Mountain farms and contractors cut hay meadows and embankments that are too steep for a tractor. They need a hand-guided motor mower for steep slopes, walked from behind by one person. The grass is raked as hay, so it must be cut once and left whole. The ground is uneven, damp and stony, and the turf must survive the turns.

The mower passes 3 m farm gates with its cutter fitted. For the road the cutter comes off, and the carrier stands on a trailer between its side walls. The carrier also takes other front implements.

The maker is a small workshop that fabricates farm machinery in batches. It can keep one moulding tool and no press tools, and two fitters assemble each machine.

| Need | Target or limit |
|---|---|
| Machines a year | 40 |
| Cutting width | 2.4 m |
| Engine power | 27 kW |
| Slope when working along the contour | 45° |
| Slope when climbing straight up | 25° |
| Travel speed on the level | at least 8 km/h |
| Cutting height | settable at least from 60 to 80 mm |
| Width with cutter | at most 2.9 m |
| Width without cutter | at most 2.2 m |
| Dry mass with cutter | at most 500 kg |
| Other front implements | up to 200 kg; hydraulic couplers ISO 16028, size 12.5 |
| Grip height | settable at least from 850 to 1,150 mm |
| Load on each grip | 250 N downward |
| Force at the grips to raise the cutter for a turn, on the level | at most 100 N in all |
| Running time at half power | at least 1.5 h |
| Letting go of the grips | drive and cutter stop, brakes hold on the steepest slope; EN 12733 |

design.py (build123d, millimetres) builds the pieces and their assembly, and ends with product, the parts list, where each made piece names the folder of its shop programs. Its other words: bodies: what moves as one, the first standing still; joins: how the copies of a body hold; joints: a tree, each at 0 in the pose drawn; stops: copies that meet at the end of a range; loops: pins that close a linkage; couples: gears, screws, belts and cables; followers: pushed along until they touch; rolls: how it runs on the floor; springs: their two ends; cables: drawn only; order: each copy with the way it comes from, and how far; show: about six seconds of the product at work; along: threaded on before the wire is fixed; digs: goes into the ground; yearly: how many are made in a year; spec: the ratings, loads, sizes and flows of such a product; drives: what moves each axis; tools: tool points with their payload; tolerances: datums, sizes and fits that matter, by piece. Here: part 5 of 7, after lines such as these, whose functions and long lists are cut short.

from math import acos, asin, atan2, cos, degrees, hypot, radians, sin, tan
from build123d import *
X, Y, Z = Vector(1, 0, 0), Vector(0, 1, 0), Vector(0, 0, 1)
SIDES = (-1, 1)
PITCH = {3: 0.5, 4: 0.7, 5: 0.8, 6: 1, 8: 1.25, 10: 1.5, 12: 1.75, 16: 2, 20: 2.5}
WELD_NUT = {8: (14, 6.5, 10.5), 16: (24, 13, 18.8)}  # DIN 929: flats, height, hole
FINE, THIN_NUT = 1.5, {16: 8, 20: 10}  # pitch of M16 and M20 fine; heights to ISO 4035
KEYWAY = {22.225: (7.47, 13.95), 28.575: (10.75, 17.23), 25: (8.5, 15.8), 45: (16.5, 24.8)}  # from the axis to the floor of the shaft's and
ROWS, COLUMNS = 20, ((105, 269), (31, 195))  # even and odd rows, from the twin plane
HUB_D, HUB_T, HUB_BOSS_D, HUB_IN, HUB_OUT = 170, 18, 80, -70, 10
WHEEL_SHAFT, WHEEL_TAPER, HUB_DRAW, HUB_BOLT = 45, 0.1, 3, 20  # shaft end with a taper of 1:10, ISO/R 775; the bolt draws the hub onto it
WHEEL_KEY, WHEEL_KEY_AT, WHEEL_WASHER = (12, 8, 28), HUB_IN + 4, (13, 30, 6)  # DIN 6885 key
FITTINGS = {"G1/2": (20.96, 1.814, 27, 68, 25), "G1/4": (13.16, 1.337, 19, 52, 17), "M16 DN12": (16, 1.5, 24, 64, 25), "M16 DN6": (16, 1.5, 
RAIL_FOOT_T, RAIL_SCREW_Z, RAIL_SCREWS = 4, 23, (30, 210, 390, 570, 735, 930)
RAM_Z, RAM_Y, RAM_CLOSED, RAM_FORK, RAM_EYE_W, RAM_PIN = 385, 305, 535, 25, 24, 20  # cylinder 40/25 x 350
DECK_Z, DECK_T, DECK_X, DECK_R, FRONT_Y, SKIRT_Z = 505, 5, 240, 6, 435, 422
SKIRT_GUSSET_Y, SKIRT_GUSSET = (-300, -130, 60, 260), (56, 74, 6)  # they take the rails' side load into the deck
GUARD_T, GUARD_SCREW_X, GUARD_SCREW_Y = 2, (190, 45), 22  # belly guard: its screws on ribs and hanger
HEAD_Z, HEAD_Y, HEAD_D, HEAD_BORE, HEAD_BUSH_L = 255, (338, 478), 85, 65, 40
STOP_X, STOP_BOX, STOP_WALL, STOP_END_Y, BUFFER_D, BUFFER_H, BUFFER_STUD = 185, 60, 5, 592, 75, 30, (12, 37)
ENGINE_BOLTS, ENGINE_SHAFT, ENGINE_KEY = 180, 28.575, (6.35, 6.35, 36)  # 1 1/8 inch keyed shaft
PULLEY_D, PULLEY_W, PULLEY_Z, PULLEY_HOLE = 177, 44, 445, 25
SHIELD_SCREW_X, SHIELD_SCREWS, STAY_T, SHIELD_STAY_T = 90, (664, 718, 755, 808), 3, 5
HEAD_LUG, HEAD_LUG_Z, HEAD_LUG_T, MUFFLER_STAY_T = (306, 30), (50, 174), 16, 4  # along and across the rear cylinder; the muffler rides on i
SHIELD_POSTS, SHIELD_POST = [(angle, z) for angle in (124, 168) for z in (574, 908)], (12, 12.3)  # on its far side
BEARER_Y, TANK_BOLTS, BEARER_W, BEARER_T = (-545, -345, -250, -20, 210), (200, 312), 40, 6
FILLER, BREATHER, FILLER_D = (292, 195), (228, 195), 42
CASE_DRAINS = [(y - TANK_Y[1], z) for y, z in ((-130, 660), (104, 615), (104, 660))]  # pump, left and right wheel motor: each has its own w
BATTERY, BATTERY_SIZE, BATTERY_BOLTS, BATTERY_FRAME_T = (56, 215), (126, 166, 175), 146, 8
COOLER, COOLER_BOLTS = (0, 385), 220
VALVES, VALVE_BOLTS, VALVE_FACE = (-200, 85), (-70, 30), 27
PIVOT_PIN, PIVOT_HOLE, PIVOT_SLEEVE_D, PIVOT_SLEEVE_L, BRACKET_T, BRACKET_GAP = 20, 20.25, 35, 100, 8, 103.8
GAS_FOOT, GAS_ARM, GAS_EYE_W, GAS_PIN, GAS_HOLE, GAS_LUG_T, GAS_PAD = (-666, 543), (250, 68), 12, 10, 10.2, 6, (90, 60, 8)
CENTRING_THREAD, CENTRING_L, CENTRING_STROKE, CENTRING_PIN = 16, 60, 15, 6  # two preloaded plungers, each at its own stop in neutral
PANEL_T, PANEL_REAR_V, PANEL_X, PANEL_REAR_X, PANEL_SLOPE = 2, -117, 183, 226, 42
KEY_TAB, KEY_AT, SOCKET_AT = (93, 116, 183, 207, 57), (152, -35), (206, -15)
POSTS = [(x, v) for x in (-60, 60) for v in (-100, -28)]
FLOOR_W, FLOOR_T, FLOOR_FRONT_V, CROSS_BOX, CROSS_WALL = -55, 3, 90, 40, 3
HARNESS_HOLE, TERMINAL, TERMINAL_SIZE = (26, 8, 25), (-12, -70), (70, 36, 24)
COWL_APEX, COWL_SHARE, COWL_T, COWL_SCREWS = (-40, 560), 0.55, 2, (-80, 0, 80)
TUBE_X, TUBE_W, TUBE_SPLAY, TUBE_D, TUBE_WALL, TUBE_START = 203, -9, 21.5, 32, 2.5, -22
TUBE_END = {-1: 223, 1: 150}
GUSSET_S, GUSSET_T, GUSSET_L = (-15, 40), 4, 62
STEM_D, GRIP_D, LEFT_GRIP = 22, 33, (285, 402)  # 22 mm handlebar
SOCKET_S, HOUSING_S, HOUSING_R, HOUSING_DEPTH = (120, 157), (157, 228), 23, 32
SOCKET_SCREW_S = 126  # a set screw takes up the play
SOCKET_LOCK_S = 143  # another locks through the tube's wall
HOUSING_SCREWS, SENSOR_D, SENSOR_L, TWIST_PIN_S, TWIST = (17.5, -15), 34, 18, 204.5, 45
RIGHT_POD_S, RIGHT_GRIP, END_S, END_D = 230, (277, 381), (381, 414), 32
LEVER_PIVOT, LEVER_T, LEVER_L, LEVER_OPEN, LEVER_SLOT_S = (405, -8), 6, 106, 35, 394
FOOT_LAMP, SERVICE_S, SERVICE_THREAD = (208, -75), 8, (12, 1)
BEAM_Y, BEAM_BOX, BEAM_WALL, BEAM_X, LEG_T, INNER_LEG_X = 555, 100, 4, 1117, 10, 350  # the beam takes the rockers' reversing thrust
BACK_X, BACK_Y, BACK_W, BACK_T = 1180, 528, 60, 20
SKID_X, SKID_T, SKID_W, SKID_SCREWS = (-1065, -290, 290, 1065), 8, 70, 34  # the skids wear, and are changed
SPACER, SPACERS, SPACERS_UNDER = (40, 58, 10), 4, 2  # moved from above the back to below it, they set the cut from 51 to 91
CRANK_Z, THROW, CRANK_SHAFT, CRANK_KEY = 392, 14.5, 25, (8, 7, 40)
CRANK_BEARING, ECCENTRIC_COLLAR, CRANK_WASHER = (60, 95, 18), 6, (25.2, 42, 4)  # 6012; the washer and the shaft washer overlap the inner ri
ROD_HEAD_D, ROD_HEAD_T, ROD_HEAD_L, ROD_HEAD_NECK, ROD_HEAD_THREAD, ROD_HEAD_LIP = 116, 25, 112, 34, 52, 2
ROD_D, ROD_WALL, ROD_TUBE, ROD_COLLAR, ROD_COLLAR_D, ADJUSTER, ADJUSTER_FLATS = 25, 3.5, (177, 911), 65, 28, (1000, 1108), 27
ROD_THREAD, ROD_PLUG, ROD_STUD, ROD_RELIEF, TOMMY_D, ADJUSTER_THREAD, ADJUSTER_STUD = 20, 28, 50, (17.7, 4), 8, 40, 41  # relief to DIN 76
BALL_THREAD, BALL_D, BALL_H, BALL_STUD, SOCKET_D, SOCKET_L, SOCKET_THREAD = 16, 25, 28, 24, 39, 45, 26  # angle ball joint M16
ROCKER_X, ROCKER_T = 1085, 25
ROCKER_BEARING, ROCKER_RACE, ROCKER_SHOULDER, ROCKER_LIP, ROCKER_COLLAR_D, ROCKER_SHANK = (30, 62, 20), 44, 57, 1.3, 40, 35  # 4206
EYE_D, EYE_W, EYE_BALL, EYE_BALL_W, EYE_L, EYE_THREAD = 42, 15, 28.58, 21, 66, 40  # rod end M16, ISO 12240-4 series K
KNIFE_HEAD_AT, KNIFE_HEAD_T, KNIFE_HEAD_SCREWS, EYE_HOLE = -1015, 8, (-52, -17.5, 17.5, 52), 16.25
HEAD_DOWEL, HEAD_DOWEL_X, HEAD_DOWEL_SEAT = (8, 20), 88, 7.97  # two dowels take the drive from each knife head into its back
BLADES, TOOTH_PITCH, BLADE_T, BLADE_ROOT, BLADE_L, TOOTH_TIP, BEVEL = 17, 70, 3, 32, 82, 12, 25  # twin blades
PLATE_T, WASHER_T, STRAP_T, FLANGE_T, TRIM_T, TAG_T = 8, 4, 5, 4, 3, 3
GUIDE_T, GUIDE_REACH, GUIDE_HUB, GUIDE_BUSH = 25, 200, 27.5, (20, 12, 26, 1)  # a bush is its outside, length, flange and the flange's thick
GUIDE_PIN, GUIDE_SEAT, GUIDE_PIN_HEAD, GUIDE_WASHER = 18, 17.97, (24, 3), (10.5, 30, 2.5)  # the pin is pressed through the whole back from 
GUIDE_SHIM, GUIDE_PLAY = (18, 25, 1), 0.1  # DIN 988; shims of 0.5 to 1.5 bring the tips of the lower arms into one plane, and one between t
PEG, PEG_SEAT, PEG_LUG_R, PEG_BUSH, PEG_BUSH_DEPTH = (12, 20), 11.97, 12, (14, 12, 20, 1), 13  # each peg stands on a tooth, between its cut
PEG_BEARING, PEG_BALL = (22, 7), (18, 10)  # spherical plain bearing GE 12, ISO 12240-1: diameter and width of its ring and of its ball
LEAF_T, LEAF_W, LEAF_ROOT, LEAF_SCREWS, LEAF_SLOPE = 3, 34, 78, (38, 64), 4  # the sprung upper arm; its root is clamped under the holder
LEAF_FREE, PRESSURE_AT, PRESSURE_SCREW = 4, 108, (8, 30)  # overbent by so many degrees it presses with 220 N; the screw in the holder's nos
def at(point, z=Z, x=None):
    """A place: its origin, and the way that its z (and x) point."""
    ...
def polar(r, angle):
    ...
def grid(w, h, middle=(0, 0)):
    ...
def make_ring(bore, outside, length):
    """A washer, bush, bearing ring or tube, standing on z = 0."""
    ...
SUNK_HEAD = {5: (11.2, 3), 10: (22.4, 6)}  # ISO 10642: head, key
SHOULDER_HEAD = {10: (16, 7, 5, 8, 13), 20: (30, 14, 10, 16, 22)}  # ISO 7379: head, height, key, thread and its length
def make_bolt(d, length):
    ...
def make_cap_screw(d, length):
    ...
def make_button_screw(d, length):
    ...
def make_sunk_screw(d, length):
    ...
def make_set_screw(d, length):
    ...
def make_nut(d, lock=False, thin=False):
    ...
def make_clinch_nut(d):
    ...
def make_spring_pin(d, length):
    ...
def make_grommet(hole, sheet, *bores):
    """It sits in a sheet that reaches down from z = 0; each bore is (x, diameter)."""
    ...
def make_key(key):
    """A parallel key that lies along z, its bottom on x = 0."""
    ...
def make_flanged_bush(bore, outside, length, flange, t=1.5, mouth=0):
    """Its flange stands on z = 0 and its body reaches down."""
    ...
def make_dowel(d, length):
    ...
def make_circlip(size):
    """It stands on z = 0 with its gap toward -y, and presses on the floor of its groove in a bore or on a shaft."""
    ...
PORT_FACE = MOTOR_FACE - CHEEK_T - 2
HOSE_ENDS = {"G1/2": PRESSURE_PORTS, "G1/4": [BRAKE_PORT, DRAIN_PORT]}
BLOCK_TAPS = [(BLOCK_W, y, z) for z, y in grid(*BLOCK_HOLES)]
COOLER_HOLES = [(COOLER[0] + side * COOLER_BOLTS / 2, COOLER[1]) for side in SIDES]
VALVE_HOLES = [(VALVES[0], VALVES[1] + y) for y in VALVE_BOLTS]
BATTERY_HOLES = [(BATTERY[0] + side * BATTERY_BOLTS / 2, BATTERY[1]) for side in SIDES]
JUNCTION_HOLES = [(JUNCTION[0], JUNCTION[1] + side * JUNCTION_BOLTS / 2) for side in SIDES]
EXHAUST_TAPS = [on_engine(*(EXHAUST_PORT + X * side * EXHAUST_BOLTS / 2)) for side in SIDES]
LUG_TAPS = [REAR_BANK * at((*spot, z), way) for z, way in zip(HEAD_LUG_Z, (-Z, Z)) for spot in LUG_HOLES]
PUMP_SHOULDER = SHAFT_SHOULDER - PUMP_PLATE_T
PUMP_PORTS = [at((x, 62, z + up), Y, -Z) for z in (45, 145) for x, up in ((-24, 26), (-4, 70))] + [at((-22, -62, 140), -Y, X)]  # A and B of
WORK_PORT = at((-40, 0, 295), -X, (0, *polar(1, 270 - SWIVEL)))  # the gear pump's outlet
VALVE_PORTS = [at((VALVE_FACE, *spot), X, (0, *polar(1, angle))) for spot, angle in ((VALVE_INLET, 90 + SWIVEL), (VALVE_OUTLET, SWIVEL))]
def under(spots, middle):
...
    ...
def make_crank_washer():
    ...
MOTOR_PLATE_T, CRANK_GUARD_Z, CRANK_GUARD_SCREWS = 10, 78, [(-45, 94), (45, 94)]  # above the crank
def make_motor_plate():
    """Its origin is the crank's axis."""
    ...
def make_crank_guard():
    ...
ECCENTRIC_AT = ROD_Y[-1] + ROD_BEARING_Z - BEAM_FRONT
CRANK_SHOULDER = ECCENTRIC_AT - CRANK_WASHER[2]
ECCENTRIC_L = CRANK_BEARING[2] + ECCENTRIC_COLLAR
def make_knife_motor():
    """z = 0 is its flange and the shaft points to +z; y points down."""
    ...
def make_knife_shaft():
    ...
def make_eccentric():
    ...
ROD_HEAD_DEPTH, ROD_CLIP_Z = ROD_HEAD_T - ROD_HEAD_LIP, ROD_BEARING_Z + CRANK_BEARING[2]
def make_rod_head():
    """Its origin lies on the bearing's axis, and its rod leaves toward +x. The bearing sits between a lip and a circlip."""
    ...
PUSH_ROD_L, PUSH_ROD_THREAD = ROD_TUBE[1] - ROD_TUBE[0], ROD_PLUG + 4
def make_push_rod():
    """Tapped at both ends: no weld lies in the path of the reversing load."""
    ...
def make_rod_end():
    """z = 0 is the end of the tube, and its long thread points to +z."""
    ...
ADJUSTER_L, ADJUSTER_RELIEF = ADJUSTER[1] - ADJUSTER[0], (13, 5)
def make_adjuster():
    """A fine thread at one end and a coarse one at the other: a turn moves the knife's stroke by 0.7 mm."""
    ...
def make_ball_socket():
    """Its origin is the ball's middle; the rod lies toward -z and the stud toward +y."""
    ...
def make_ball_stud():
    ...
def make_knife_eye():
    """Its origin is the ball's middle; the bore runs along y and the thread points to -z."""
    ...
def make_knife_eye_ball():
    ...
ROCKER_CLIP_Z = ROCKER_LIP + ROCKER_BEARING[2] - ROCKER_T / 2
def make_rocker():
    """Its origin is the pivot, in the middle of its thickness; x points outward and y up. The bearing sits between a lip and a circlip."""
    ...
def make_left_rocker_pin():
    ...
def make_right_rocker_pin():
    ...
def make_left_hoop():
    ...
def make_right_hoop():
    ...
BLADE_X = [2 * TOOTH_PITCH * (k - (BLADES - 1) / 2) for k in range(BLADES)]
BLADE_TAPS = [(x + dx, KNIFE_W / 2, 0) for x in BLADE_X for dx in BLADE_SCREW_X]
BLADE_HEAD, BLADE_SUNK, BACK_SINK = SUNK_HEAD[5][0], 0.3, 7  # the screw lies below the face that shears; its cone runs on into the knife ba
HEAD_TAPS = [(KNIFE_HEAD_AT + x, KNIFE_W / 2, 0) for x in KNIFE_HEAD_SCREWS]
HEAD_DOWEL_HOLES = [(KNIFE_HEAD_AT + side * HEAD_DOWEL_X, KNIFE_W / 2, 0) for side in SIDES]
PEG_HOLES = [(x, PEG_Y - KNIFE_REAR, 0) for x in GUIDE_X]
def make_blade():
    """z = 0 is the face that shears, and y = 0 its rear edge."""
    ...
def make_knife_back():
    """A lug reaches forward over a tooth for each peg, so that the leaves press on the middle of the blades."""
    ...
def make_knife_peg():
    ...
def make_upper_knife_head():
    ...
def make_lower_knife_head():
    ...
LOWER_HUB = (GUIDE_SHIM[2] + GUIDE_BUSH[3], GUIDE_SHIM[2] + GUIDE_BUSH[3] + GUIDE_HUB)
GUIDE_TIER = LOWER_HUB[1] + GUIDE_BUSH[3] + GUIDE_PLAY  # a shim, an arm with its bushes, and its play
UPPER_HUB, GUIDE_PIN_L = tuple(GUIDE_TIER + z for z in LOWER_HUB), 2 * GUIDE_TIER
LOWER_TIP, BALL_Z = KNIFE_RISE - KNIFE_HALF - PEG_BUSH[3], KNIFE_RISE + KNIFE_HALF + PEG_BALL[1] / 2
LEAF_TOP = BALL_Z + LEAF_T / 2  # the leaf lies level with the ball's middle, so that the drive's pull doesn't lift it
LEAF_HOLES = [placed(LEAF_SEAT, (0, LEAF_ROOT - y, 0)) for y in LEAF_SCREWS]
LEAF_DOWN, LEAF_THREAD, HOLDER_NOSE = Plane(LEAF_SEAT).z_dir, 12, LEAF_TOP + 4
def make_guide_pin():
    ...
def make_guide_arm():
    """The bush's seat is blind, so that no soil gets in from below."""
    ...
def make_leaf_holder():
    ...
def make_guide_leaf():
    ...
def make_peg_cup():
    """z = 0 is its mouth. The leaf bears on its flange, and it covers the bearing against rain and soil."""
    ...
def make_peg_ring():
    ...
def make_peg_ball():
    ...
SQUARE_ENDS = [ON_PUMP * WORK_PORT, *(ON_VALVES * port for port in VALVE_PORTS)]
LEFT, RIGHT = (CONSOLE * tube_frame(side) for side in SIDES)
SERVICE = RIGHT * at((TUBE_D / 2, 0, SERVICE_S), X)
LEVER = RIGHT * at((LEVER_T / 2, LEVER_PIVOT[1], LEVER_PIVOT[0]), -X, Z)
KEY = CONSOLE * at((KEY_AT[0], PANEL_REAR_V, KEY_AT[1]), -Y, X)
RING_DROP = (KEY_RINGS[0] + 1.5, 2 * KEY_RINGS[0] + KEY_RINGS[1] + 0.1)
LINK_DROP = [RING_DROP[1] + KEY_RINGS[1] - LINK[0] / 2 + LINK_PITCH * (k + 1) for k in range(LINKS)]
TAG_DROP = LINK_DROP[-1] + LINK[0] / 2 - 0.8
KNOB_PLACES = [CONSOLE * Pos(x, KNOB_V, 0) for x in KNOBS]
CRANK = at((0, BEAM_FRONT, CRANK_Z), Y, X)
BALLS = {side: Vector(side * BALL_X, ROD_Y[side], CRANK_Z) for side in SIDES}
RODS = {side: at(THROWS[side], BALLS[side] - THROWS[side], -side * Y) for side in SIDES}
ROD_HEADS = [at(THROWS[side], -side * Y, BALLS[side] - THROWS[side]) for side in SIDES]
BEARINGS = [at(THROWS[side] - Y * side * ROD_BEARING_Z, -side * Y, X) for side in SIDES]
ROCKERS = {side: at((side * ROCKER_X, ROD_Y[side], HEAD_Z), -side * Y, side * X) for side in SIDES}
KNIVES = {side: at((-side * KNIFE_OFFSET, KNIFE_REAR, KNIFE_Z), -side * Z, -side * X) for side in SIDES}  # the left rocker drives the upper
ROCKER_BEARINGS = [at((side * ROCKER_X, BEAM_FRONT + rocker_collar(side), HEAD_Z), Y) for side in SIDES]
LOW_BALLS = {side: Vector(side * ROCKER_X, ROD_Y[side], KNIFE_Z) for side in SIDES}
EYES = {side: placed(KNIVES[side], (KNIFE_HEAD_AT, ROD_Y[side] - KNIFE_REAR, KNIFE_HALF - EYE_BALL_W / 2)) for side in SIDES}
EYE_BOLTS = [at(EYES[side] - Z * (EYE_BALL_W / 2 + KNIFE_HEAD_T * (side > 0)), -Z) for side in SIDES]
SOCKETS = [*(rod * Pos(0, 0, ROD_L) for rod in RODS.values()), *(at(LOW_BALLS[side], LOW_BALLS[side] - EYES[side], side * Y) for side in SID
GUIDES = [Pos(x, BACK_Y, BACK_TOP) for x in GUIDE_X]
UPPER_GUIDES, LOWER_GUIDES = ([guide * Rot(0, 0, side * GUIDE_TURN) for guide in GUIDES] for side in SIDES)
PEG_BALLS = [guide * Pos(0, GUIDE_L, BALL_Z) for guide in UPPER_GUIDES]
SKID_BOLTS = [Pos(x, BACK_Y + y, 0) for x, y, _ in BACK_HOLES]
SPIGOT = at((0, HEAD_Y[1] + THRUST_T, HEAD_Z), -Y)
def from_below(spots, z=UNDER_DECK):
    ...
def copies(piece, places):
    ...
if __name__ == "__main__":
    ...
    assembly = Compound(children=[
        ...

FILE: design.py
        *copies(make_tube_gusset(), [tube * Pos(0, 0, s) * Rot(0, turn, 0) * Pos(0, 0, -GUSSET_T / 2) for tube, turn in ((LEFT, 0), (RIGHT, 180)) for s in GUSSET_S]),  # Tube gusset
        CONSOLE * make_front_wall(),  # Front wall-1
        LEFT * Pos(0, 0, TUBE_START) * make_left_tube(),  # Left tube-1
        RIGHT * Pos(0, 0, TUBE_START) * make_right_tube(),  # Right tube-1
        SERVICE * make_service_socket(),  # Service socket-1
        SERVICE * make_service_cap(),  # Service cap-1
        LEFT * Pos(0, 0, TUBE_END[-1]) * make_left_stem(),  # Left stem-1
        LEFT * Pos(0, 0, TUBE_END[-1] + 1) * make_left_pod(),  # Left pod-1
        LEFT * Pos(0, 0, LEFT_GRIP[0]) * make_left_grip(),  # Left grip-1
        CONSOLE * make_panel(),  # Panel-1
        *copies(make_post(), [CONSOLE * Pos(*spot, FLOOR_TOP) for spot in POSTS]),  # Panel post
        *copies(make_button_screw(4, 10), [CONSOLE * place for place in (*(Pos(*spot, 0) for spot in POSTS), *from_below(POSTS, FLOOR_W))]),  # Post screw
        CONSOLE * make_bezel(),  # Bezel-1
        CONSOLE * SCREEN_FACE * make_display(),  # Display-1
        CONSOLE * SCREEN_FACE * make_screen(),  # Screen-1
        CONSOLE * KEYPAD_FACE * make_keypad(),  # Keypad-1
        *copies(make_potentiometer(), KNOB_PLACES),  # Potentiometer
        *copies(make_potentiometer_nut(), KNOB_PLACES),  # Potentiometer nut
        *copies(make_potentiometer_shaft(), KNOB_PLACES),  # Potentiometer shaft
        *copies(make_knob(), KNOB_PLACES),  # Knob
        KEY * make_key_switch(),  # Key switch-1
        KEY * at((0, 0, -PANEL_T), -Z, X) * make_key_switch_nut(),  # Key switch nut-1
        KEY * make_ignition_key(),  # Ignition key-1
        KEY * Pos(0, -RING_DROP[0], KEY_EYE) * make_key_ring(KEY_RINGS[0]),  # Key ring-1
        KEY * Pos(0, -RING_DROP[1], KEY_EYE) * Rot(0, 45, 0) * make_key_ring(KEY_RINGS[1]),  # Tag ring-1
        KEY * Pos(0, -RING_DROP[0], KEY_EYE) * Pos(*polar(KEY_RINGS[0], SPARE_AT - 90), 0) * Rot(0, SPARE_TURNED, 0) * make_spare_key(),  # Spare key-1
        *copies(make_chain_link(), [KEY * Pos(0, -drop, KEY_EYE) * Rot(0, 90 * (k + 1), 0) for k, drop in enumerate(LINK_DROP)]),  # Chain link
        KEY * Pos(0, -TAG_DROP, KEY_EYE - TAG_T / 2) * make_key_tag(),  # Key tag-1
        CONSOLE * at((SOCKET_AT[0], PANEL_REAR_V, SOCKET_AT[1]), -Y) * make_blanking_plug(),  # Blanking plug-1
        CONSOLE * at((*FOOT_LAMP, FLOOR_W), -Z) * make_foot_lamp(),  # Foot lamp-1
        CONSOLE * Pos(*HARNESS_HOLE[:2], FLOOR_TOP) * make_grommet(HARNESS_HOLE[2], FLOOR_T, (0, 12)),  # Console grommet-1

        CONSOLE * Pos(*TERMINAL, FLOOR_TOP) * make_console_terminal(),  # Console terminal-1
        *copies(make_cap_screw(3, 8), [CONSOLE * Pos(*spot, FLOOR_TOP + 4) for spot in TERMINAL_SCREWS]),  # Terminal screw
        CONSOLE * make_guard_bar(),  # Guard bar-1
        CONSOLE * make_guard_trim(),  # Guard trim-1
        CONSOLE * make_cowl(),  # Cowl-1
        *copies(make_button_screw(5, 8), [CONSOLE * Location(COWL_TOP) * Pos(x, COWL_SCREW_V, 0) for x in COWL_SCREWS]),  # Cowl screw
        *copies(make_clinch_nut(5), [CONSOLE * Location(COWL_TOP) * at((x, COWL_SCREW_V, -COWL_T - FLOOR_T), -Z) for x in COWL_SCREWS]),  # Cowl nut
        RIGHT * make_grip_socket(),  # Grip socket-1
        RIGHT * make_grip_housing(),  # Grip housing-1
        *copies(make_cap_screw(5, 45), [RIGHT * at((*spot, SOCKET_S[0]), -Z) for spot in HOUSING_HOLES]),  # Housing screw
        RIGHT * at((0, TUBE_D / 2 + 8, SOCKET_SCREW_S), Y) * make_set_screw(6, 8),  # Socket screw-1
        RIGHT * at((0, -HOUSING_DEPTH, SOCKET_LOCK_S), -Y) * make_set_screw(6, 20),  # Locking screw-1
        RIGHT * at((0, -SENSOR_D / 2 - 12, SENSOR_SCREW_S), -Y) * make_set_screw(4, 12),  # Sensor set screw-1
        RIGHT * at((0, -END_D / 2, END_SCREW_S), -Y) * make_set_screw(4, 5),  # End set screw-1
        *copies(make_ring(TWIST_D, TWIST_D + 3, GRIP_BUSH_L), [RIGHT * Pos(0, 0, s) for s in (CLIP_SHOULDER, HOUSING_S[1] - GRIP_BUSH_L)]),  # Grip bush
        RIGHT * Pos(0, 0, CLIP_SHOULDER - GRIP_SHIM[2]) * make_ring(*GRIP_SHIM),  # Grip shim-1
        RIGHT * Pos(0, 0, CLIP_S) * make_circlip(TWIST_D),  # Grip circlip-1
        RIGHT * Pos(0, 0, HOUSING_S[0]) * make_grip_sensor(),  # Grip sensor-1
        RIGHT * Pos(0, 0, HOUSING_S[0] + 1) * make_grip_sensor_rotor(),  # Grip sensor rotor-1
        RIGHT * make_twist_shaft(),  # Twist shaft-1
        RIGHT * at((0, -TWIST_PIN_SEAT, TWIST_PIN_S), -Y) * make_cap_screw(*TWIST_PIN),  # Twist pin-1
        RIGHT * Pos(0, 0, RIGHT_POD_S) * make_right_pod(),  # Right pod-1
        RIGHT * Pos(0, 0, RIGHT_POD_S) * make_trigger(),  # Trigger-1
        RIGHT * Pos(0, 0, RIGHT_POD_S) * at(POD_SCREWS[0][0], -X) * make_pod_screw(POD_SCREWS[0][1]),  # Large pod screw-1
        RIGHT * Pos(0, 0, RIGHT_POD_S) * at(POD_SCREWS[1][0], -X) * make_pod_screw(POD_SCREWS[1][1]),  # Small pod screw-1
        RIGHT * Pos(0, 0, RIGHT_GRIP[0]) * make_right_grip(),  # Right grip-1
        RIGHT * make_end_piece(),  # End piece-1
        LEVER * make_lever(),  # Lever-1
        LEVER * Pos(0, 0, LEVER_T / 2 - 13) * make_spring_pin(LEVER_PIN, 26),  # Lever pin-1
        RIGHT * Pos(0, 0, LEVER_SPRING_S) * make_lever_spring(),  # Lever spring-1
        RIGHT * Pos(0, 0, LEVER_SPRING_S) * make_lever_switch(),  # Lever switch-1
        RIGHT * Pos(0, 0, LEVER_SPRING_S) * make_ring(TWIST_BORE, SWITCH_D, SHAFT_END_S - LEVER_SPRING_S),  # Switch sleeve-1
        RIGHT * Pos(0, 0, LEVER_SPRING_S) * make_switch_plunger(),  # Switch plunger-1

        at((-BEAM_X, BEAM_Y, HEAD_Z), X, Y) * make_bar_beam(),  # Bar beam-1
        *copies(make_bar_leg(), [at((x, 0, 0), X, Y) for x in (-BEAM_X - LEG_T, BEAM_X)]),  # Bar leg
        *copies(make_inner_leg(), [at((side * INNER_LEG_X - LEG_T / 2, 0, 0), X, Y) for side in SIDES]),  # Inner leg
        Pos(0, BACK_Y, BACK_Z) * make_bar_back(),  # Bar back-1
        *copies(make_skid(), [Pos(x, BACK_Y, 0) for x in SKID_X]),  # Skid
        *copies(make_skid_spacer(), [Pos(x, BACK_Y, SKID_T + SPACER[2] * k + BACK_T * (k >= SPACERS_UNDER)) for k in range(SPACERS) for x in SKID_X]),  # Skid spacer
        *copies(make_sunk_screw(10, 90), [bolt * at((0, 0, (SKID_SINK - SUNK_HEAD[10][0]) / 2), -Z) for bolt in SKID_BOLTS]),  # Skid screw
        *copies(make_nut(10, True), [bolt * Pos(0, 0, SKID_T + BACK_T + SPACERS * SPACER[2]) for bolt in SKID_BOLTS]),  # Skid nut
        at((0, BEAM_REAR, HEAD_Z), -Y, X) * make_spigot_plate(),  # Spigot plate-1
        SPIGOT * make_spigot(),  # Spigot-1
        SPIGOT * Pos(0, 0, SPIGOT_JOURNAL) * make_spigot_cap(),  # Spigot cap-1
        SPIGOT * Pos(0, 0, SPIGOT_JOURNAL + PLATE_T) * make_bolt(16, 40),  # Centre bolt-1
        at((0, BEAM_FRONT + MOTOR_PLATE_T, CRANK_Z), -Y, X) * make_motor_plate(),  # Motor plate-1
        at((-ROCKER_X, BEAM_FRONT, HEAD_Z), Y) * make_left_rocker_pin(),  # Left rocker pin-1
        at((ROCKER_X, BEAM_FRONT, HEAD_Z), Y) * make_right_rocker_pin(),  # Right rocker pin-1
        Location() * make_left_hoop(),  # Left hoop-1
        Location() * make_right_hoop(),  # Right hoop-1
        CRANK * make_knife_motor(),  # Knife motor-1
        CRANK * make_knife_shaft(),  # Knife shaft-1
        CRANK * Pos(KEYWAY[CRANK_SHAFT][0], 0, ECCENTRIC_AT + 4) * make_key(CRANK_KEY),  # Crank key-1
        CRANK * Pos(0, 0, CRANK_SHOULDER) * make_crank_washer(),  # Crank washer-1
        *copies(make_eccentric(), BEARINGS),  # Eccentric
        *copies(make_ring(CRANK_BEARING[0], 72, CRANK_BEARING[2]), BEARINGS),  # Bearing inner ring
        *copies(make_ring(72.1, *CRANK_BEARING[1:]), BEARINGS),  # Bearing outer ring
        *copies(make_rod_head(), ROD_HEADS),  # Rod head
        *copies(make_circlip(CRANK_BEARING[1]), [head * Pos(0, 0, ROD_CLIP_Z) for head in ROD_HEADS]),  # Rod circlip
        *copies(make_push_rod(), [rod * Pos(0, 0, ROD_TUBE[0]) for rod in RODS.values()]),  # Push rod
        *copies(make_rod_end(), [rod * at((0, 0, s), way) for rod in RODS.values() for s, way in zip(ROD_TUBE, (-Z, Z))]),  # Rod end
        *copies(make_adjuster(), [rod * Pos(0, 0, ADJUSTER[0]) for rod in RODS.values()]),  # Adjuster
        *copies(make_nut(ROD_THREAD, thin=True), [rod * at((0, 0, ADJUSTER[0]), -Z) for rod in RODS.values()]),  # Rod nut
        *copies(make_nut(BALL_THREAD, thin=True), [socket * at((0, 0, -SOCKET_L), -Z) for socket in SOCKETS]),  # Socket nut
        *copies(make_ball_socket(), SOCKETS),  # Ball socket
        *copies(make_ball_stud(), [*(Pos(ball) for ball in BALLS.values()), *(at(ball, -Z) for ball in LOW_BALLS.values())]),  # Ball stud
        *copies(make_rocker(), ROCKERS.values()),  # Rocker
        *copies(make_ring(ROCKER_BEARING[0], ROCKER_RACE, ROCKER_BEARING[2]), ROCKER_BEARINGS),  # Rocker inner ring
        *copies(make_ring(ROCKER_RACE + 0.1, *ROCKER_BEARING[1:]), ROCKER_BEARINGS),  # Rocker outer ring
        *copies(make_circlip(ROCKER_BEARING[1]), [rocker * Pos(0, 0, ROCKER_CLIP_Z) for rocker in ROCKERS.values()]),  # Rocker circlip
        *copies(make_knife_eye(), [at(EYES[side], EYES[side] - LOW_BALLS[side], Y) for side in SIDES]),  # Knife eye
        *copies(make_knife_eye_ball(), [at(eye, X) for eye in EYES.values()]),  # Knife eye ball
        *copies(make_bolt(BALL_THREAD, 55), EYE_BOLTS),  # Eye bolt
        *copies(make_nut(BALL_THREAD, True), [bolt * at((0, 0, -EYE_BALL_W - KNIFE_HEAD_T), -Z) for bolt in EYE_BOLTS]),  # Eye nut
        Location() * make_crank_guard(),  # Crank guard-1
        *copies(make_bolt(6, 10), [at((x, BEAM_FRONT + MOTOR_PLATE_T + GUARD_T, CRANK_Z + z), Y) for x, z in CRANK_GUARD_SCREWS]),  # Crank guard bolt
        *copies(make_knife_back(), [knife * Pos(0, 0, BLADE_T) for knife in KNIVES.values()]),  # Knife back
        KNIVES[-1] * Pos(KNIFE_HEAD_AT, 0, KNIFE_HALF) * make_upper_knife_head(),  # Upper knife head-1
        KNIVES[1] * Pos(KNIFE_HEAD_AT, 0, KNIFE_HALF) * make_lower_knife_head(),  # Lower knife head-1
        *copies(make_bolt(6, 14), [knife * Pos(x, y, KNIFE_HALF + KNIFE_HEAD_T) for knife in KNIVES.values() for x, y, _ in HEAD_TAPS]),  # Knife head bolt
        *copies(make_dowel(*HEAD_DOWEL), [knife * Pos(x, y, BLADE_T) for knife in KNIVES.values() for x, y, _ in HEAD_DOWEL_HOLES]),  # Knife head dowel
        *copies(make_knife_peg(), [knife * Pos(x, y, BLADE_T) for knife in KNIVES.values() for x, y, _ in PEG_HOLES]),  # Knife peg
        *copies(make_blade(), [knife * Pos(x, 0, 0) for knife in KNIVES.values() for x in BLADE_X]),  # Blade
        *copies(make_sunk_screw(5, 10), [knife * at((x, y, BLADE_SUNK), -Z) for knife in KNIVES.values() for x, y, _ in BLADE_TAPS]),  # Blade screw
        *copies(make_guide_arm(), LOWER_GUIDES),  # Guide arm
        *copies(make_leaf_holder(), UPPER_GUIDES),  # Leaf holder
        *copies(make_guide_leaf(), UPPER_GUIDES),  # Guide leaf
        *copies(make_bolt(6, 12), [guide * at(hole + LEAF_DOWN * LEAF_T, LEAF_DOWN) for guide in UPPER_GUIDES for hole in LEAF_HOLES]),  # Leaf bolt
        *copies(make_bolt(*PRESSURE_SCREW), [guide * Pos(0, PRESSURE_AT, LEAF_TOP + PRESSURE_SCREW[1]) for guide in UPPER_GUIDES]),  # Pressure screw
        *copies(make_nut(PRESSURE_SCREW[0]), [guide * Pos(0, PRESSURE_AT, UPPER_HUB[1]) for guide in UPPER_GUIDES]),  # Pressure nut
        *copies(make_peg_cup(), [ball * Pos(0, 0, -PEG_BEARING[1] / 2) for ball in PEG_BALLS]),  # Peg cup
        *copies(make_peg_ring(), PEG_BALLS),  # Peg ring
        *copies(make_peg_ball(), PEG_BALLS),  # Peg ball
        *copies(make_flanged_bush(GUIDE_PIN, *GUIDE_BUSH), [guide * at((0, 0, z), way) for hub in (UPPER_HUB, LOWER_HUB) for guide in GUIDES for z, way in zip(hub, (-Z, Z))]),  # Guide bush
        *copies(make_flanged_bush(PEG[0], *PEG_BUSH), [guide * Pos(0, GUIDE_L, LOWER_TIP) for guide in LOWER_GUIDES]),  # Peg bush
        *copies(make_guide_pin(), GUIDES),  # Guide pin
        *copies(make_ring(*GUIDE_SHIM), [guide * Pos(0, 0, z) for z in (0, GUIDE_TIER) for guide in GUIDES]),  # Guide shim
        *copies(make_ring(*GUIDE_WASHER), [guide * Pos(0, 0, GUIDE_PIN_L) for guide in GUIDES]),  # Guide washer
        *copies(make_bolt(10, 20), [guide * Pos(0, 0, GUIDE_PIN_L + GUIDE_WASHER[2]) for guide in GUIDES]),  # Guide bolt
    ])


# ---------------------------------------------------------------- the product
PIECES, COUNT = {}, {}
S235, S355, STAINLESS, C45 = "mild steel S235", "structural steel S355", "stainless steel 304", "steel C45"
WEAR_PLATE, SHEET_ALLOY, BAR_ALLOY, STRONG_ALLOY = "wear steel 450 HB", "aluminium 5052-H32", "aluminium 6061-T6", "aluminium 7075-T6"
BLACK, ORANGE, ZINC, BLACK_PLASTIC = "#17181b paint", "#e2502a paint", "zinc steel", "#1d1e21 plastic"


def made(material, finish, counts, **more):
    for name, count in counts.items():
        COUNT[name] = count
        PIECES[name] = {"folder": name.lower().replace(" ", "_").replace("-", "_"), "material": material, "finish": finish, **more}


def bought(name, count, sold_as, material=None, finish=None, grams=None, threads=None, **more):
    COUNT[name] = count
    PIECES[name] = {"bought": sold_as, **{key: value for key, value in dict(material=material, finish=finish, grams=grams, threads=threads, **more).items() if value}}


def thread(d, starts, way, length, male=False, pitch=None):
    return [{"male": male, "d": d, "pitch": pitch or PITCH[d], "from": list(start), "to": list(Vector(start) + Vector(way) * length)} for start in starts]


def every(*names):
    return [f"{name}-{k + 1}" for name in names for k in range(COUNT[name])]


def share(name, part, parts=2):
    """The copies of the left (0) or right (1) side, or of one of so many equal sets."""
    size = COUNT[name] // parts
    return every(name)[part * size:(part + 1) * size]


def some(name, *numbers):
    return [f"{name}-{k}" for k in numbers]


ORIGIN = [(0, 0, 0)]
made(S355, BLACK, {"Deck": 1}, threads=thread(5, [(*spot, 0) for spot in JUNCTION_HOLES], -Z, DECK_T))
made(S235, BLACK, {"Rear wall": 1, "Belly guard": 1, "Guard hanger": 1, "Tension lug": 1, "Tank bearer": len(BEARER_Y), "Battery strap": 1, "Arm top": 1, "Arm bottom": 1, "Cross tube": 1, "Front wall": 1, "Crank guard": 1})
made(S235, BLACK, {"Battery frame": 1}, threads=thread(6, under(BATTERY_HOLES, BATTERY), Z, BATTERY_FRAME_T))
made(S355, BLACK, {"Deck rib": 2, "Skirt gusset": 2 * len(SKIRT_GUSSET_Y), "Bulkhead": 2, "Head tube": 1, "Head flange": 1, "Head collar": 1, "Head web": 1, "Stop arm": 2, "Cylinder lug": 2, "Axle beam": 1, "Axle cheek": 2, "Axle lug": 2,
                   "Arm bracket": 2, "Gas spring pad": 2, "Gas spring lug": 4, "Arm side": 2, "Pivot sleeve": 1, "Steering sleeve": 1, "Steering pin": 1, "Console tray": 1, "Tongue": 1, "Tube gusset": 4, "Left tube": 1, "Right tube": 1,
                   "Left stem": 1, "Bar beam": 1, "Bar leg": 2, "Inner leg": 2, "Bar back": 1, "Spigot plate": 1, "Spigot": 1, "Motor plate": 1, "Left rocker pin": 1, "Right rocker pin": 1, "Left hoop": 1, "Right hoop": 1})
made(S355, ZINC, {"Hub washer": 2, "Spigot cap": 1, "Shaft washer": 6, "Crank washer": 1, "Idler spacer": 1, "Idler slide": 1, "Upper knife head": 1, "Lower knife head": 1, "Guide arm": len(GUIDES), "Leaf holder": len(GUIDES), "Peg cup": len(GUIDES)})
made("stainless steel 420", "stainless steel", {"Guide pin": len(GUIDES), "Knife peg": 2 * len(GUIDES)})
made(S355, "steel", {"Knife back": 2})
made(S355, ZINC, {"Push rod": 2}, threads=thread(ROD_THREAD, ORIGIN, Z, PUSH_ROD_THREAD, pitch=FINE) + thread(ROD_THREAD, [(0, 0, PUSH_ROD_L)], -Z, PUSH_ROD_THREAD, pitch=FINE))
made(C45, ZINC, {"Rod end": 4}, threads=thread(ROD_THREAD, [(0, 0, ROD_COLLAR + ROD_STUD)], -Z, ROD_STUD - ROD_RELIEF[1], True, FINE) + thread(ROD_THREAD, [(0, 0, -ROD_PLUG)], Z, ROD_PLUG - ROD_RELIEF[1], True, FINE))
made(S355, ZINC, {"Rod head": 2}, threads=thread(ROD_THREAD, [(ROD_HEAD_L, 0, 0)], -X, ROD_HEAD_THREAD, pitch=FINE))
made(S355, "#4a4436 paint", {"Rocker": 2})
made(C45, ZINC, {"Hub": 2, "Engine pulley": 1, "Pump pulley": 1})
made(C45, "steel", {"Eccentric": 2})
made(C45, ZINC, {"Adjuster": 2}, threads=thread(ROD_THREAD, ORIGIN, Z, ADJUSTER_THREAD, pitch=FINE) + thread(BALL_THREAD, [(0, 0, ADJUSTER_L + ADJUSTER_STUD)], -Z, ADJUSTER_STUD - ADJUSTER_RELIEF[1], True))
made(C45, "blackened steel", {"Spike": 4 * 2 * ROWS, "Blade": 2 * BLADES})
made(WEAR_PLATE, BLACK, {"Skid": len(SKID_X)})
made("spring steel", "blackened steel", {"Guide leaf": len(GUIDES), "Lever spring": 1})
made("rubber NR", "#202226 rubber", {"Tyre": 4, "Tyre wall": 4})
made("rubber EPDM", "black rubber", {"Guard trim": 1})
made(STAINLESS, "#a5a09a stainless steel", {"Muffler shell": 1, "Muffler top": 1, "Muffler baffle": 1, "Muffler bottom": 1, "Tail pipe": 1, "Exhaust pipe": 1, "Exhaust flange": 1, "Muffler foot": 1, "Lifting eye": 1, "Shield stay": 1, "Shield": 1,
                                            "Inlet pipe": 1, "Muffler stay": 1, "Shield post": len(SHIELD_POSTS)})
made(STAINLESS, "stainless steel", {"Block shim": 4})
made(SHEET_ALLOY, "aluminium", {"Rim disc": 4, "Rim barrel": 4, "Rim lip": 4, "Tank floor": 1, "Tank cover": 1, "Tank end": 1, "Fuel tank end": 1, "Oil tank floor": 1, "Oil tank cover": 1, "Suction wall": 1, "Oil tank side": 1,
                                "Oil baffle": 1, "Fuel pick-up": 1, "Surge baffle": 2, "Filter ring": 1, "Tank foot": len(BEARER_Y), "Type plate": 1, "Pump plate": 1, "Skid spacer": SPACERS * len(SKID_X)})
made(BAR_ALLOY, "aluminium", {"Tank boss": 4 + len(CASE_DRAINS), "Fuel boss": 1, "Suction stub": 1, "Filler neck": 2, "End piece": 1})
made(S355, ZINC, {"Twist shaft": 1})
made(BAR_ALLOY, "#1b1c20 paint", {"Grip socket": 1, "Grip housing": 1})
made(SHEET_ALLOY, ORANGE, {"Left hood side": 1, "Right hood side": 1, "Cowl": 1, "Guard bar": 1})
made(SHEET_ALLOY, BLACK, {"Hood top": 1})
made(SHEET_ALLOY, "#c9d0d6 paint", {"Panel": 1})
made(STRONG_ALLOY, "#c8283a paint", {"Lever": 1})
made("PA12", "#34363c plastic", {"Bezel": 1, "Corner cap": 2})
made("acrylic", "white plastic", {"Key tag": 1})
made("FR4", "green", {"Power board": 1})

# Steel screws are 8.8, those of drums, wheel motors, knives and skids 10.9; each that has no lock nut or jam nut is set with medium threadlocker.
for name, count, sold_as in (
        ("Guard screw", 6, "ISO7380 M8x16"), ("Rail screw", 4 * len(RAIL_SCREWS), "ISO4762 M6x16"), ("Rail nut", 4 * len(RAIL_SCREWS), "ISO7040 M6"), ("Buffer nut", 2, "ISO7040 M12"),
        ("Pin nut", 3, "ISO7040 M16"), ("Head bolt", 8, "ISO4017 M10x35"), ("Head nut", 8, "ISO7040 M10"), ("Filter screw", 2, "ISO4762 M6x16"),
        ("Block screw", 16, "ISO4762 M8x30"), ("Motor screw", 8, "ISO4762 M12x30"), ("Hub bolt", 2, "ISO4017 M20x50"), ("Centre bolt", 1, "ISO4017 M16x40"), ("Wheel bolt", 10, "ISO4017 M12x45"),
        ("Engine bolt", 4, "ISO4017 M10x30"), ("Shaft bolt", 6, "ISO4017 M10x20"), ("Plate bolt", 4, "ISO4017 M8x30"), ("Tension screw", 1, "ISO4017 M8x90"), ("Tension nut", 1, "ISO4032 M8"), ("Idler bolt", 1, "ISO4017 M16x80"), ("Flange screw", 4, "ISO4762 M10x25"),
        ("Deck bolt", 4 + len(BEARER_Y), "ISO4017 M8x20"), ("Battery rod", 2, "ROD M6x190"), ("Battery nut", 2, "ISO7040 M6"), ("Plus bolt", 1, "ISO4017 M6x25"), ("Minus bolt", 1, "ISO4017 M6x12"), ("Junction bolt", 2, "ISO4017 M5x10"),
        ("Exhaust bolt", 2, "ISO4017 M8x20"), ("Muffler bolt", 4, "ISO4017 M8x16"), ("Tank bolt", len(BEARER_Y), "ISO4017 M8x14"), ("Clinch nut", 16, "CLINCH M6"), ("Hood bolt", 8, "ISO4017 M6x12"), ("Cap screw", 2, "ISO4762 M6x16"),
        ("Lamp nut", 3, "ISO7040 M8"), ("Gas spring nut", 2, "ISO7040 M8"), ("Centring jam nut", 2, "ISO4035 M16x1.5"), ("Sensor screw", 2, "ISO4762 M3x8"), ("Box screw", 4, "ISO7380 M6x12"), ("Lid screw", 4, "TAPPING 4.2x16"),
        ("Tapping screw", 12, "TAPPING 3.5x9.5"), ("Terminal screw", 2, "ISO4762 M3x8"), ("Post screw", 8, "ISO7380 M4x10"), ("Cowl screw", 3, "ISO7380 M5x8"), ("Cowl nut", 3, "CLINCH M5"),
        ("Housing screw", 2, "ISO4762 M5x45"), ("Locking screw", 1, "ISO4026 M6x20"), ("Sensor set screw", 1, "ISO4026 M4x12"), ("Twist pin", 1, "ISO4762 M6x6"), ("End set screw", 1, "ISO4026 M4x5"),
        ("Rod nut", 2, "ISO4035 M20x1.5"), ("Socket nut", 4, "ISO4035 M16"), ("Eye bolt", 2, "ISO4017 M16x55"), ("Eye nut", 2, "ISO7040 M16"), ("Crank guard bolt", 2, "ISO4017 M6x10"), ("Knife head bolt", 8, "ISO4017 M6x14"),
        ("Blade screw", 4 * BLADES, "ISO10642 M5x10"), ("Skid screw", len(SKID_BOLTS), "ISO10642 M10x90"), ("Skid nut", len(SKID_BOLTS), "ISO7040 M10"), ("Leaf bolt", 2 * len(GUIDES), "ISO4017 M6x12"),
        ("Pressure screw", len(GUIDES), "ISO4017 M8x30"), ("Pressure nut", len(GUIDES), "ISO4032 M8"), ("Guide bolt", len(GUIDES), "ISO4017 M10x20")):
    bought(name, count, sold_as)
for name, count, sold_as in (("Rear screw", 4, "ISO7380 M8x16"), ("Hood screw", 2, "ISO7380 M6x12"), ("Socket screw", 1, "ISO4026 M6x8")):
    bought(name, count, sold_as, finish=ZINC)
bought("Shield screw", len(SHIELD_SCREWS) + len(SHIELD_POSTS), "ISO7380 M5x8", "stainless steel A2", "stainless steel")
bought("Exhaust bellows", 1, "exhaust bellows for pipe 35, 54 long, with weld cuffs", "stainless steel 304", "stainless steel")
bought("Knife head dowel", 4, "dowel pin ISO 8734, 8 m6 x 20, hardened", "stainless steel 420", "stainless steel")
bought("Grip shim", 1, "shim ring DIN 988, 20 x 28 x 1", "stainless steel", "stainless steel")
bought("Switch sleeve", 1, "spacer sleeve 8 x 10 x 14", "aluminium", "aluminium")
bought("Lever pin", 1, "slotted spring pin ISO 8752, 4 x 26", "spring steel", "blackened steel")
for name, count, d, length in (("Cylinder pin", 2, RAM_PIN, 45), ("Arm pin", 1, PIVOT_PIN, 120), ("Gas spring pin", 2, GAS_PIN, 25)):
    size, reach = SHOULDER_HEAD[d][3:]
    bought(name, count, f"shoulder screw ISO 7379, {d} x {length}, M{size}, hardened", "steel", "blackened steel", threads=thread(size, [(0, 0, -length)], -Z, reach, True))
for name, count, key in (("Hub key", 2, WHEEL_KEY), ("Pulley key", 2, ENGINE_KEY), ("Crank key", 1, CRANK_KEY)):
    bought(name, count, "parallel key {} x {} x {}".format(*key), "steel", "steel")
for name, count, sold_as in (("Head bush", 2, "wrapped composite bush 60 x 65 x 40"), ("Thrust washer", 2, "composite thrust washer 60 x 85 x 2"), ("Pivot bush", 2, "flanged composite bush 20 x 23 x 16.5, flange 30"),
                             ("Steering bush", 2, "flanged composite bush 30 x 34 x 26, flange 42"), ("Grip bush", 2, "wrapped composite bush 20 x 23 x 15"), ("Guide bush", 4 * len(GUIDES), "flanged composite bush 18 x 20 x 12, flange 26"),
                             ("Peg bush", len(GUIDES), "flanged composite bush 12 x 14 x 12, flange 20")):
    bought(name, count, sold_as, "steel, bronze and PTFE", "bronze")
PEG_JOINT = "spherical plain bearing GE 12, 12 x 22 x 10, PTFE-lined, sealed, 11 kN"
bought("Peg ring", len(GUIDES), PEG_JOINT, "stainless steel", "stainless steel")
bought("Peg ball", len(GUIDES), PEG_JOINT, "stainless steel", "chrome")
bought("Guide shim", 2 * len(GUIDES), "shim ring DIN 988, 18 x 25 x 1", "stainless steel", "stainless steel")
bought("Guide washer", len(GUIDES), "large washer ISO 7093, 10.5 x 30 x 2.5", "steel", ZINC)
bought("Plate washer", 4, "thick washer DIN 7349, 8.4 x 21 x 4", "steel", ZINC)
bought("Wheel washer", 10, "thick washer DIN 7349, 13 x 30 x 6", "steel", ZINC)
bought("Sealing washer", 4, "sealing washer 6.2 x 16 x 2, with bonded EPDM", "stainless steel", "stainless steel")
bought("Exhaust gasket", 1, "exhaust gasket, two bolts 64 apart, bore 35, 1.5 thick", "graphite on steel", "blackened steel", 8)
bought("Starter lug", 2, "bare ring terminal 16 mm2, M6", "copper, tinned", "tin", 4.9)
bought("Supply lug", 1, "bare ring terminal 6 mm2, M6", "copper, tinned", "tin", 2.5)
for name, count, sold_as in (("Lamp grommet", 1, "sealing grommet IP66 for a 25 mm hole, 2 mm wall, gripping two cables of 5"), ("Console grommet", 1, "sealing grommet IP66 for a 25 mm hole, 3 mm wall, gripping a cable of 12"),
                             ("Upper cable entry", 1, "sealing grommet IP66 for a 35 mm hole, 6 mm wall, gripping cables of 12 and 4"), ("Lower cable entry", 1, "sealing grommet IP66 for a 35 mm hole, 6 mm wall, gripping cables of 10 and 14"),
                             ("Deck edging", 1, "grommet strip for 5 mm sheet, cut to length"), ("Hood edging", 2, "grommet strip for 2 mm sheet, cut to length")):
    bought(name, count, sold_as, "rubber EPDM", "black rubber", flexible=True)
bought("Cap sleeve", 2, "flanged compression limiter for M6, 8.5 x 7.5, flange 13", "steel", ZINC)
bought("Weld nut", 14, "hexagon weld nut DIN 929 M8", "steel", BLACK, threads=thread(8, ORIGIN, Z, WELD_NUT[8][1]))
bought("Panel post", 4, "hexagon standoff M4 x 50, tapped at both ends", "brass", "nickel", threads=thread(4, ORIGIN, Z, 12) + thread(4, [(0, 0, -FLOOR_TOP - PANEL_T)], -Z, 12))
bought("Roll buffer", 2, "rubber buffer 75 x 30 M12, one stud 37 mm", "rubber NR", "black rubber", 280, thread(BUFFER_STUD[0], ORIGIN, -Z, BUFFER_STUD[1], True))

bought("Centring nut", 2, "hexagon weld nut DIN 929 M16 x 1.5", "steel", BLACK, threads=thread(CENTRING_THREAD, ORIGIN, Z, WELD_NUT[CENTRING_THREAD][1], pitch=FINE))
GAS_PLUNGER = "gas spring plunger M16 x 1.5 x 60, stroke 15, preload 220 N"
bought("Centring plunger", 2, GAS_PLUNGER, "steel", "blackened steel", 60, thread(CENTRING_THREAD, ORIGIN, Z, CENTRING_L, True, FINE))
bought("Centring pin", 2, GAS_PLUNGER, "steel", "chrome", 8)
bought("Guide rail", 2, "round-head guide rail 28, hard anodised, 1000 long", "aluminium", "aluminium")
for name, kind in (("Rail block", "fixed"), ("Floating block", "floating 0.5 each way")):
    bought(name, 2, f"plain bearing block 150 long for round-head guide rail 28, {kind}, with polymer liner and wipers, 11 kN", "aluminium", "aluminium", threads=thread(8, BLOCK_TAPS, -X, 18))
CYLINDER = "double-acting hydraulic cylinder, bore 40, rod 25, stroke 350, eyes 20, ports G1/4, 180 bar, with built-in position sensor 5 V"
bought("Cylinder barrel", 1, CYLINDER, "steel", BLACK, 3650)
bought("Cylinder rod", 1, CYLINDER, "steel, hard chromed", "chrome", 2250)
WHEEL_MOTOR = "orbital hydraulic wheel motor 315 cc, 210 bar, with taper shaft 45, taper roller bearings, shaft seal, spring-applied disc brake 1100 Nm and Hall speed sensor"
bought("Wheel motor", 2, WHEEL_MOTOR, "cast iron", BLACK, 19000, [hole for size, ports in HOSE_ENDS.items() for hole in thread(FITTINGS[size][0], [(*port, PORT_FACE) for port in ports], Z, 16, pitch=FITTINGS[size][1])])
for name, count, size, stud, hose in (("Large hose end", 4 + len(PUMP_PORTS), "G1/2", "G1/2, bent 45 degrees,", "DN12"), ("Square hose end", len(SQUARE_ENDS), "G1/2", "G1/2, bent 90 degrees,", "DN12"),
                                      ("Small hose end", 4, "G1/4", "G1/4", "DN6"), ("Pump drain end", 1, "M16 DN12", "M16x1.5", "DN12"), ("Motor drain end", 2, "M16 DN6", "M16x1.5", "DN6")):
    bought(name, count, f"hydraulic stud {stud} with swivel nut and ferrule, pressed on a hose {hose}", "steel", ZINC, threads=thread(FITTINGS[size][0], ORIGIN, -Z, 12, True, FITTINGS[size][1]))
bought("Wheel shaft", 2, WHEEL_MOTOR, "steel", "steel", 3000, thread(HUB_BOLT, [(0, 0, HUB_OUT - 2)], -Z, 46))
V_TWIN = "combustion motor: petrol engine, air-cooled V-twin 993 cc, 27 kW at 3600 rpm, upright shaft 28.575 mm, fuel injection, electronic governor on CAN, 12 V starter with relay, 50 A alternator, canister air cleaner"
bought("Engine", 1, V_TWIN, "aluminium", "aluminium", 53000, thread(10, [(*spot, 0) for spot in grid(ENGINE_BOLTS, ENGINE_BOLTS)], Z, 28) + thread(8, EXHAUST_TAPS, -Z, 20)
       + [hole for tap in map(Plane, LUG_TAPS) for hole in thread(8, [tap.origin], -tap.z_dir, HEAD_LUG_T)])
bought("Crankshaft", 1, V_TWIN, "steel", "steel", 1800, thread(10, [(0, 0, PULLEY_Z + 1 - DECK_Z)], Z, 26))
bought("Engine shroud", 1, V_TWIN, "PP", "#2b2e34 plastic", 2400)
bought("Fan screen", 1, V_TWIN, "PP", BLACK_PLASTIC, 300)
bought("Screen ring", 1, V_TWIN, "steel", "chrome", 60)
bought("Engine control unit", 1, V_TWIN, "PBT", BLACK_PLASTIC, 250)
bought("Start relay", 1, V_TWIN, "PA6", BLACK_PLASTIC, 60)
bought("Oil cap", 1, V_TWIN, "PA6", "#e8cf16 plastic", 30)
bought("Air cleaner", 1, V_TWIN, "PP", BLACK_PLASTIC, 1400)
bought("Cleaner latch", 3, V_TWIN, "steel", ZINC, 12)
bought("Rain cap", 1, V_TWIN, "PP", BLACK_PLASTIC, 120)
bought("Hose clip", 1, V_TWIN, "stainless steel", "stainless steel", 25)
bought("Intake hose", 1, V_TWIN, "rubber NBR", "black rubber", 260)
bought("Belt", 1, "banded V-belt 2 x XPB 1340", "rubber CR", "black rubber", 590)
FLAT_IDLER = "flat idler pulley 150 x 44, steel, on two sealed bearings 6203, bore 17"
bought("Idler wheel", 1, FLAT_IDLER, "steel", ZINC)
bought("Idler hub", 1, FLAT_IDLER, "steel", "steel", 170)
PUMPS = "hydraulic pump stack: tandem swashplate pump 2 x 10 cc, 210 bar, 12 V proportional coils, charge pump, gear pump 11 cc, relief valves; flange SAE A, shaft with an outrigger bearing for belt drive"
bought("Pump", 1, PUMPS, "aluminium", "#55585c paint", 18600, [hole for port in map(Plane, [*PUMP_PORTS, WORK_PORT]) for hole in thread(FITTINGS["G1/2"][0], [port.origin], -port.z_dir, 16, pitch=FITTINGS["G1/2"][1])])
bought("Pump shaft", 1, PUMPS, "steel", "steel", 900, thread(10, [(0, 0, PUMP_SHOULDER - PULLEY_W + 1)], Z, 26))
bought("Valve block", 1, "hydraulic valve block 40 l/min, 12 V: shift valve with load holding, brake valve, proportional implement valve, auxiliary valve, two flat-face couplers", "aluminium", "aluminium", 7500,
       thread(8, under(VALVE_HOLES, VALVES), Z, 20) + thread(FITTINGS["G1/2"][0], [port.position for port in VALVE_PORTS], -X, 16, pitch=FITTINGS["G1/2"][1]))
bought("Oil cooler", 1, "oil cooler 60 l/min with cold bypass valve, fan 12 V 80 W and temperature sensor", "aluminium", BLACK, 5500, thread(8, under(COOLER_HOLES, COOLER), Z, 20))
bought("Oil filter", 1, "tank-top return filter 10 micron, 60 l/min, G3/4, with bypass, diffuser and O-ring", "aluminium", "aluminium", 700)
bought("Suction hose", 1, "oil suction hose, 90 degree elbow, bore 38, legs cut to length", "rubber NBR", "black rubber")
bought("Suction clip", 2, "worm-drive hose clip 32 to 50, band 12", "stainless steel", "stainless steel", 25)
bought("Drain plug", 1, "screw plug DIN908 M16x1.5, steel, hexagon socket 8, with sealing ring", "steel", ZINC, threads=thread(16, ORIGIN, -Z, 12, True, FINE))
bought("Sight glass", 1, "oil sight glass M16x1.5 with sealing ring", "aluminium", "aluminium", 10, thread(16, ORIGIN, -Z, 8, True, FINE))
bought("Battery", 1, "sealed lead battery 12 V 30 Ah, terminals M6", "ABS", BLACK_PLASTIC, 9600, thread(6, [(x, y, z + POST_H) for x, y, z in BATTERY_POSTS], -Z, 12))
bought("Junction box", 1, "sealed distribution box 12 V, twelve keyed M12 sockets of 12 A", "PBT", "grey plastic", 220)
bought("Console terminal", 1, "sealed splice pack 12 V 5 A, eight keyed sockets on each side, two on top and a plug for the console cable", "PBT", "grey plastic", 70)
bought("Main fuse", 1, "battery post fuse 40 A with holder", "PA6", "red plastic", 60)
bought("Fuel fitting", 1, "hose barb fitting M16x1.5, hose 6 mm, straight, brass, with sealing ring", "brass", "brass", threads=thread(16, ORIGIN, -Z, 11, True, 1.5))
bought("Breather", 2, "tank breather M16x1.5 with roll-over valve and sealing ring", "aluminium", "aluminium", 20, thread(16, ORIGIN, -Z, 11, True, 1.5))
bought("Filler cap", 2, "filler cap M42x2 with gasket", "aluminium", "aluminium", 70, thread(FILLER_D, [(0, 0, 12)], Z, 14, pitch=2))
WORK_LAMP = "oval LED work lamp 12 V 15 W with bracket, M8 stud"
bought("Lamp", 2, WORK_LAMP, "aluminium", BLACK, 300, thread(8, ORIGIN, -Z, 16, True))
bought("Lamp lens", 2, WORK_LAMP, "PC", "clear", 10)
bought("Lamp pivot", 2, WORK_LAMP, "stainless steel", "stainless steel", 18)
bought("Foot lamp", 1, "round LED lamp 12 V 6 W, hollow M8 stud", "aluminium", BLACK, 80, thread(8, ORIGIN, -Z, 13, True))
GAS_SPRING = "lockable gas spring 10/28, stroke 70, eyes 10, rigid locking, cable release, 1000 N"
bought("Gas spring rod", 1, GAS_SPRING, "steel", "chrome", 160)
bought("Gas spring tube", 1, GAS_SPRING, "steel", BLACK, 290)
bought("Steering sensor", 1, "inductive position sensor 5 V, two channels, 30 mm", "PBT", BLACK_PLASTIC, 30)
ENCLOSURE = "enclosure IP65, 254 x 190 x 130, polycarbonate, with gasket"
bought("Electrics box", 1, ENCLOSURE, "PC", BLACK_PLASTIC)
bought("Box lid", 1, ENCLOSURE, "PC", BLACK_PLASTIC)
bought("Controller", 1, "sealed mobile controller 12 V, CAN, tilt sensor, 16 inputs, 12 proportional outputs of 2 A", "PBT", "grey plastic", 450)
SCREEN_UNIT = "colour display 5 inch with cursor keys, 12 V 4 W, CAN"
bought("Display", 1, SCREEN_UNIT, "PC", "#45474e plastic", 380)
bought("Screen", 1, SCREEN_UNIT, "glass", "#8fa3d6 plastic", 20)
bought("Keypad", 1, "keypad with six keys, 12 V 0.5 W, CAN", "PC", "#2c2e33 plastic", 70)
POTENTIOMETER = "sealed potentiometer 5 kOhm with detents, 6 mm shaft"
bought("Potentiometer", 3, POTENTIOMETER, "zinc", ZINC, 18, thread(10, ORIGIN, Z, 6, True, 0.75))
bought("Potentiometer nut", 3, POTENTIOMETER, "brass", "nickel", 2, thread(10, ORIGIN, Z, 2.5, pitch=0.75))
bought("Potentiometer shaft", 3, POTENTIOMETER, "brass", "nickel", 6)
bought("Knob", 3, "control knob 32 mm with skirt, for a knurled 6 mm shaft", "ABS", BLACK_PLASTIC)
KEY_SWITCH = "ignition key switch 22 mm, off, run and start, 12 V 20 A"
bought("Key switch", 1, KEY_SWITCH, "zinc", BLACK_PLASTIC, 70, thread(22, [(0, 0, -PANEL_T)], -Z, 14, True, 1.5))
bought("Key switch nut", 1, KEY_SWITCH, "PA6", BLACK_PLASTIC, 3, thread(22, ORIGIN, Z, 5, pitch=1.5))
bought("Ignition key", 1, KEY_SWITCH, "brass", BLACK_PLASTIC, 14)
bought("Spare key", 1, "second key of the ignition switch, with a plastic head", "brass", BLACK_PLASTIC, 6)
bought("Key ring", 1, "split ring 26 mm", "steel", "nickel")
bought("Tag ring", 1, "split ring 19 mm", "steel", "nickel")
bought("Chain link", LINKS, "key chain, oval links 14 mm", "steel", "nickel")
bought("Blanking plug", 1, "snap-in hole plug 10 mm, head 16", "PA6", BLACK_PLASTIC)
CAN_SOCKET = "sealed CAN service socket, thread M12 x 1, with screw cap"
bought("Service socket", 1, CAN_SOCKET, "brass", "nickel", 14, thread(SERVICE_THREAD[0], ORIGIN, -Z, 5, True, SERVICE_THREAD[1]) + thread(SERVICE_THREAD[0], [(0, 0, 19)], -Z, 16, True, SERVICE_THREAD[1]))
bought("Service cap", 1, CAN_SOCKET, "PA6", BLACK_PLASTIC, 8, thread(SERVICE_THREAD[0], [(0, 0, 5)], Z, 14, pitch=SERVICE_THREAD[1]))
bought("Left pod", 1, "handlebar switch 22 mm, clamp-on: engine stop button, positive opening, and lamp button, 12 V 5 A", "PA6", "#2c2e33 plastic", 90)
RIGHT_SWITCH = "handlebar switch 22 mm, clamp-on: rocker 12 V 1 A and cable trigger"
bought("Right pod", 1, RIGHT_SWITCH, "PA6", BLACK_PLASTIC, 90)
bought("Trigger", 1, RIGHT_SWITCH, "aluminium", "#c8283a paint", 8)
bought("Large pod screw", 1, RIGHT_SWITCH, "steel", ZINC)
bought("Small pod screw", 1, RIGHT_SWITCH, "steel", ZINC)
bought("Left grip", 1, "handlebar grip 22 x 117, closed", "rubber EPDM", "#2a2c31 rubber")
bought("Right grip", 1, "handlebar grip 22 x 104, open", "rubber EPDM", "black rubber")
ANGLE_SENSOR = "hollow-shaft Hall angle sensor 5 V, two channels, with centring spring, bore 14"
bought("Grip sensor", 1, ANGLE_SENSOR, "PBT", BLACK_PLASTIC, 25)
bought("Grip sensor rotor", 1, ANGLE_SENSOR, "PBT", "grey plastic", 5)
PLUNGER_SWITCH = "plunger switch 10 mm, two separate contacts 12 V 0.5 A that close at 2.5 mm of its 8 mm travel"
bought("Lever switch", 1, PLUNGER_SWITCH, "brass", "nickel", 8)
bought("Switch plunger", 1, PLUNGER_SWITCH, "POM", BLACK_PLASTIC, 1)
KNIFE_MOTOR = "orbital hydraulic motor 40 cc, 900 rpm, flange SAE A, shaft 25, 140 bar, with cross-port relief valves 160 bar"
bought("Knife motor", 1, KNIFE_MOTOR, "cast iron", BLACK, 4900)
bought("Knife shaft", 1, KNIFE_MOTOR, "steel", "steel", 800, thread(10, [(0, 0, ECCENTRIC_AT + 2 * ECCENTRIC_L - 1)], -Z, 26))
bought("Bearing inner ring", 2, "ball bearing 6012-2RS C3, 60 x 95 x 18", "steel", "steel", 170)
bought("Bearing outer ring", 2, "ball bearing 6012-2RS C3, 60 x 95 x 18", "steel", "steel", 250)
bought("Rocker inner ring", 2, "double-row ball bearing 4206-2RS, 30 x 62 x 20", "steel", "steel", 100)
bought("Rocker outer ring", 2, "double-row ball bearing 4206-2RS, 30 x 62 x 20", "steel", "steel", 160)
for name, count, sold_as in (("Rod circlip", 2, "bore circlip DIN 472 95 x 3, groove 98.5 x 3.15"), ("Rocker circlip", 2, "bore circlip DIN 472 62 x 2, groove 65 x 2.15"),
                             ("Grip circlip", 1, "shaft circlip DIN 471 20 x 1.2, groove 19 x 1.3")):
    bought(name, count, sold_as, "spring steel", "blackened steel", flexible=True)
BALL_JOINT, YELLOW_ZINC = "angle ball joint M16, ball 25, hardened, sealed, 25 kN", "#b8a355 paint"
bought("Ball socket", 4, BALL_JOINT, "steel", YELLOW_ZINC, threads=thread(BALL_THREAD, [(0, 0, -SOCKET_L)], Z, SOCKET_THREAD))
bought("Ball stud", 4, BALL_JOINT, "steel", YELLOW_ZINC, threads=thread(BALL_THREAD, [(0, 0, -BALL_H)], -Z, BALL_STUD, True))
KNIFE_EYE = "rod end M16, male, right-hand, bore 16, 23.2 kN"
bought("Knife eye", 2, KNIFE_EYE, "zinc steel", ZINC, 131.8, thread(BALL_THREAD, [(0, 0, -EYE_L)], Z, EYE_THREAD, True))
bought("Knife eye ball", 2, KNIFE_EYE, "bearing steel", "chrome", 53.2)

HANDS, LEVELS = dict(zip(SIDES, ("left", "right"))), dict(zip(SIDES, ("upper", "lower")))
KNIFE_HEADS = every("Upper knife head", "Lower knife head")
BLOCK_COPIES = every("Rail block", "Floating block")


def guide_copies(level, k):
    """The copies of an upper (0) or lower (1) guide arm."""
    own = ("Guide arm", "Peg bush") if level else ("Leaf holder", "Guide leaf", "Leaf bolt", "Pressure screw", "Pressure nut", "Peg cup", "Peg ring")
    return [copy for name in own for copy in share(name, k, len(GUIDES))] + share("Guide bush", level * len(GUIDES) + k, 2 * len(GUIDES))


BODIES = {
    "chassis": ["Deck-1"],
    "axle": every("Axle beam", "Axle cheek", "Axle lug", "Rail block", "Floating block", "Block shim", "Block screw", "Wheel motor", "Small hose end", "Motor screw", "Cylinder rod") + every("Large hose end")[:4] + ["Cylinder pin-2", "Pin nut-2"],
    **{f"{hand} drum": [copy for name in ("Wheel shaft", "Hub key", "Hub", "Hub washer", "Hub bolt", "Rim disc", "Rim barrel", "Rim lip", "Tyre", "Tyre wall", "Spike", "Wheel washer", "Wheel bolt") for copy in share(name, k)]
       for k, hand in enumerate(HANDS.values())},
    "engine shaft": ["Crankshaft-1", "Engine pulley-1", "Pulley key-1", "Shaft washer-1", "Shaft bolt-1"],
    "pump shaft": ["Pump shaft-1", "Pump pulley-1", "Pulley key-2", "Shaft washer-2", "Shaft bolt-2"],
    "idler": ["Idler wheel-1"],
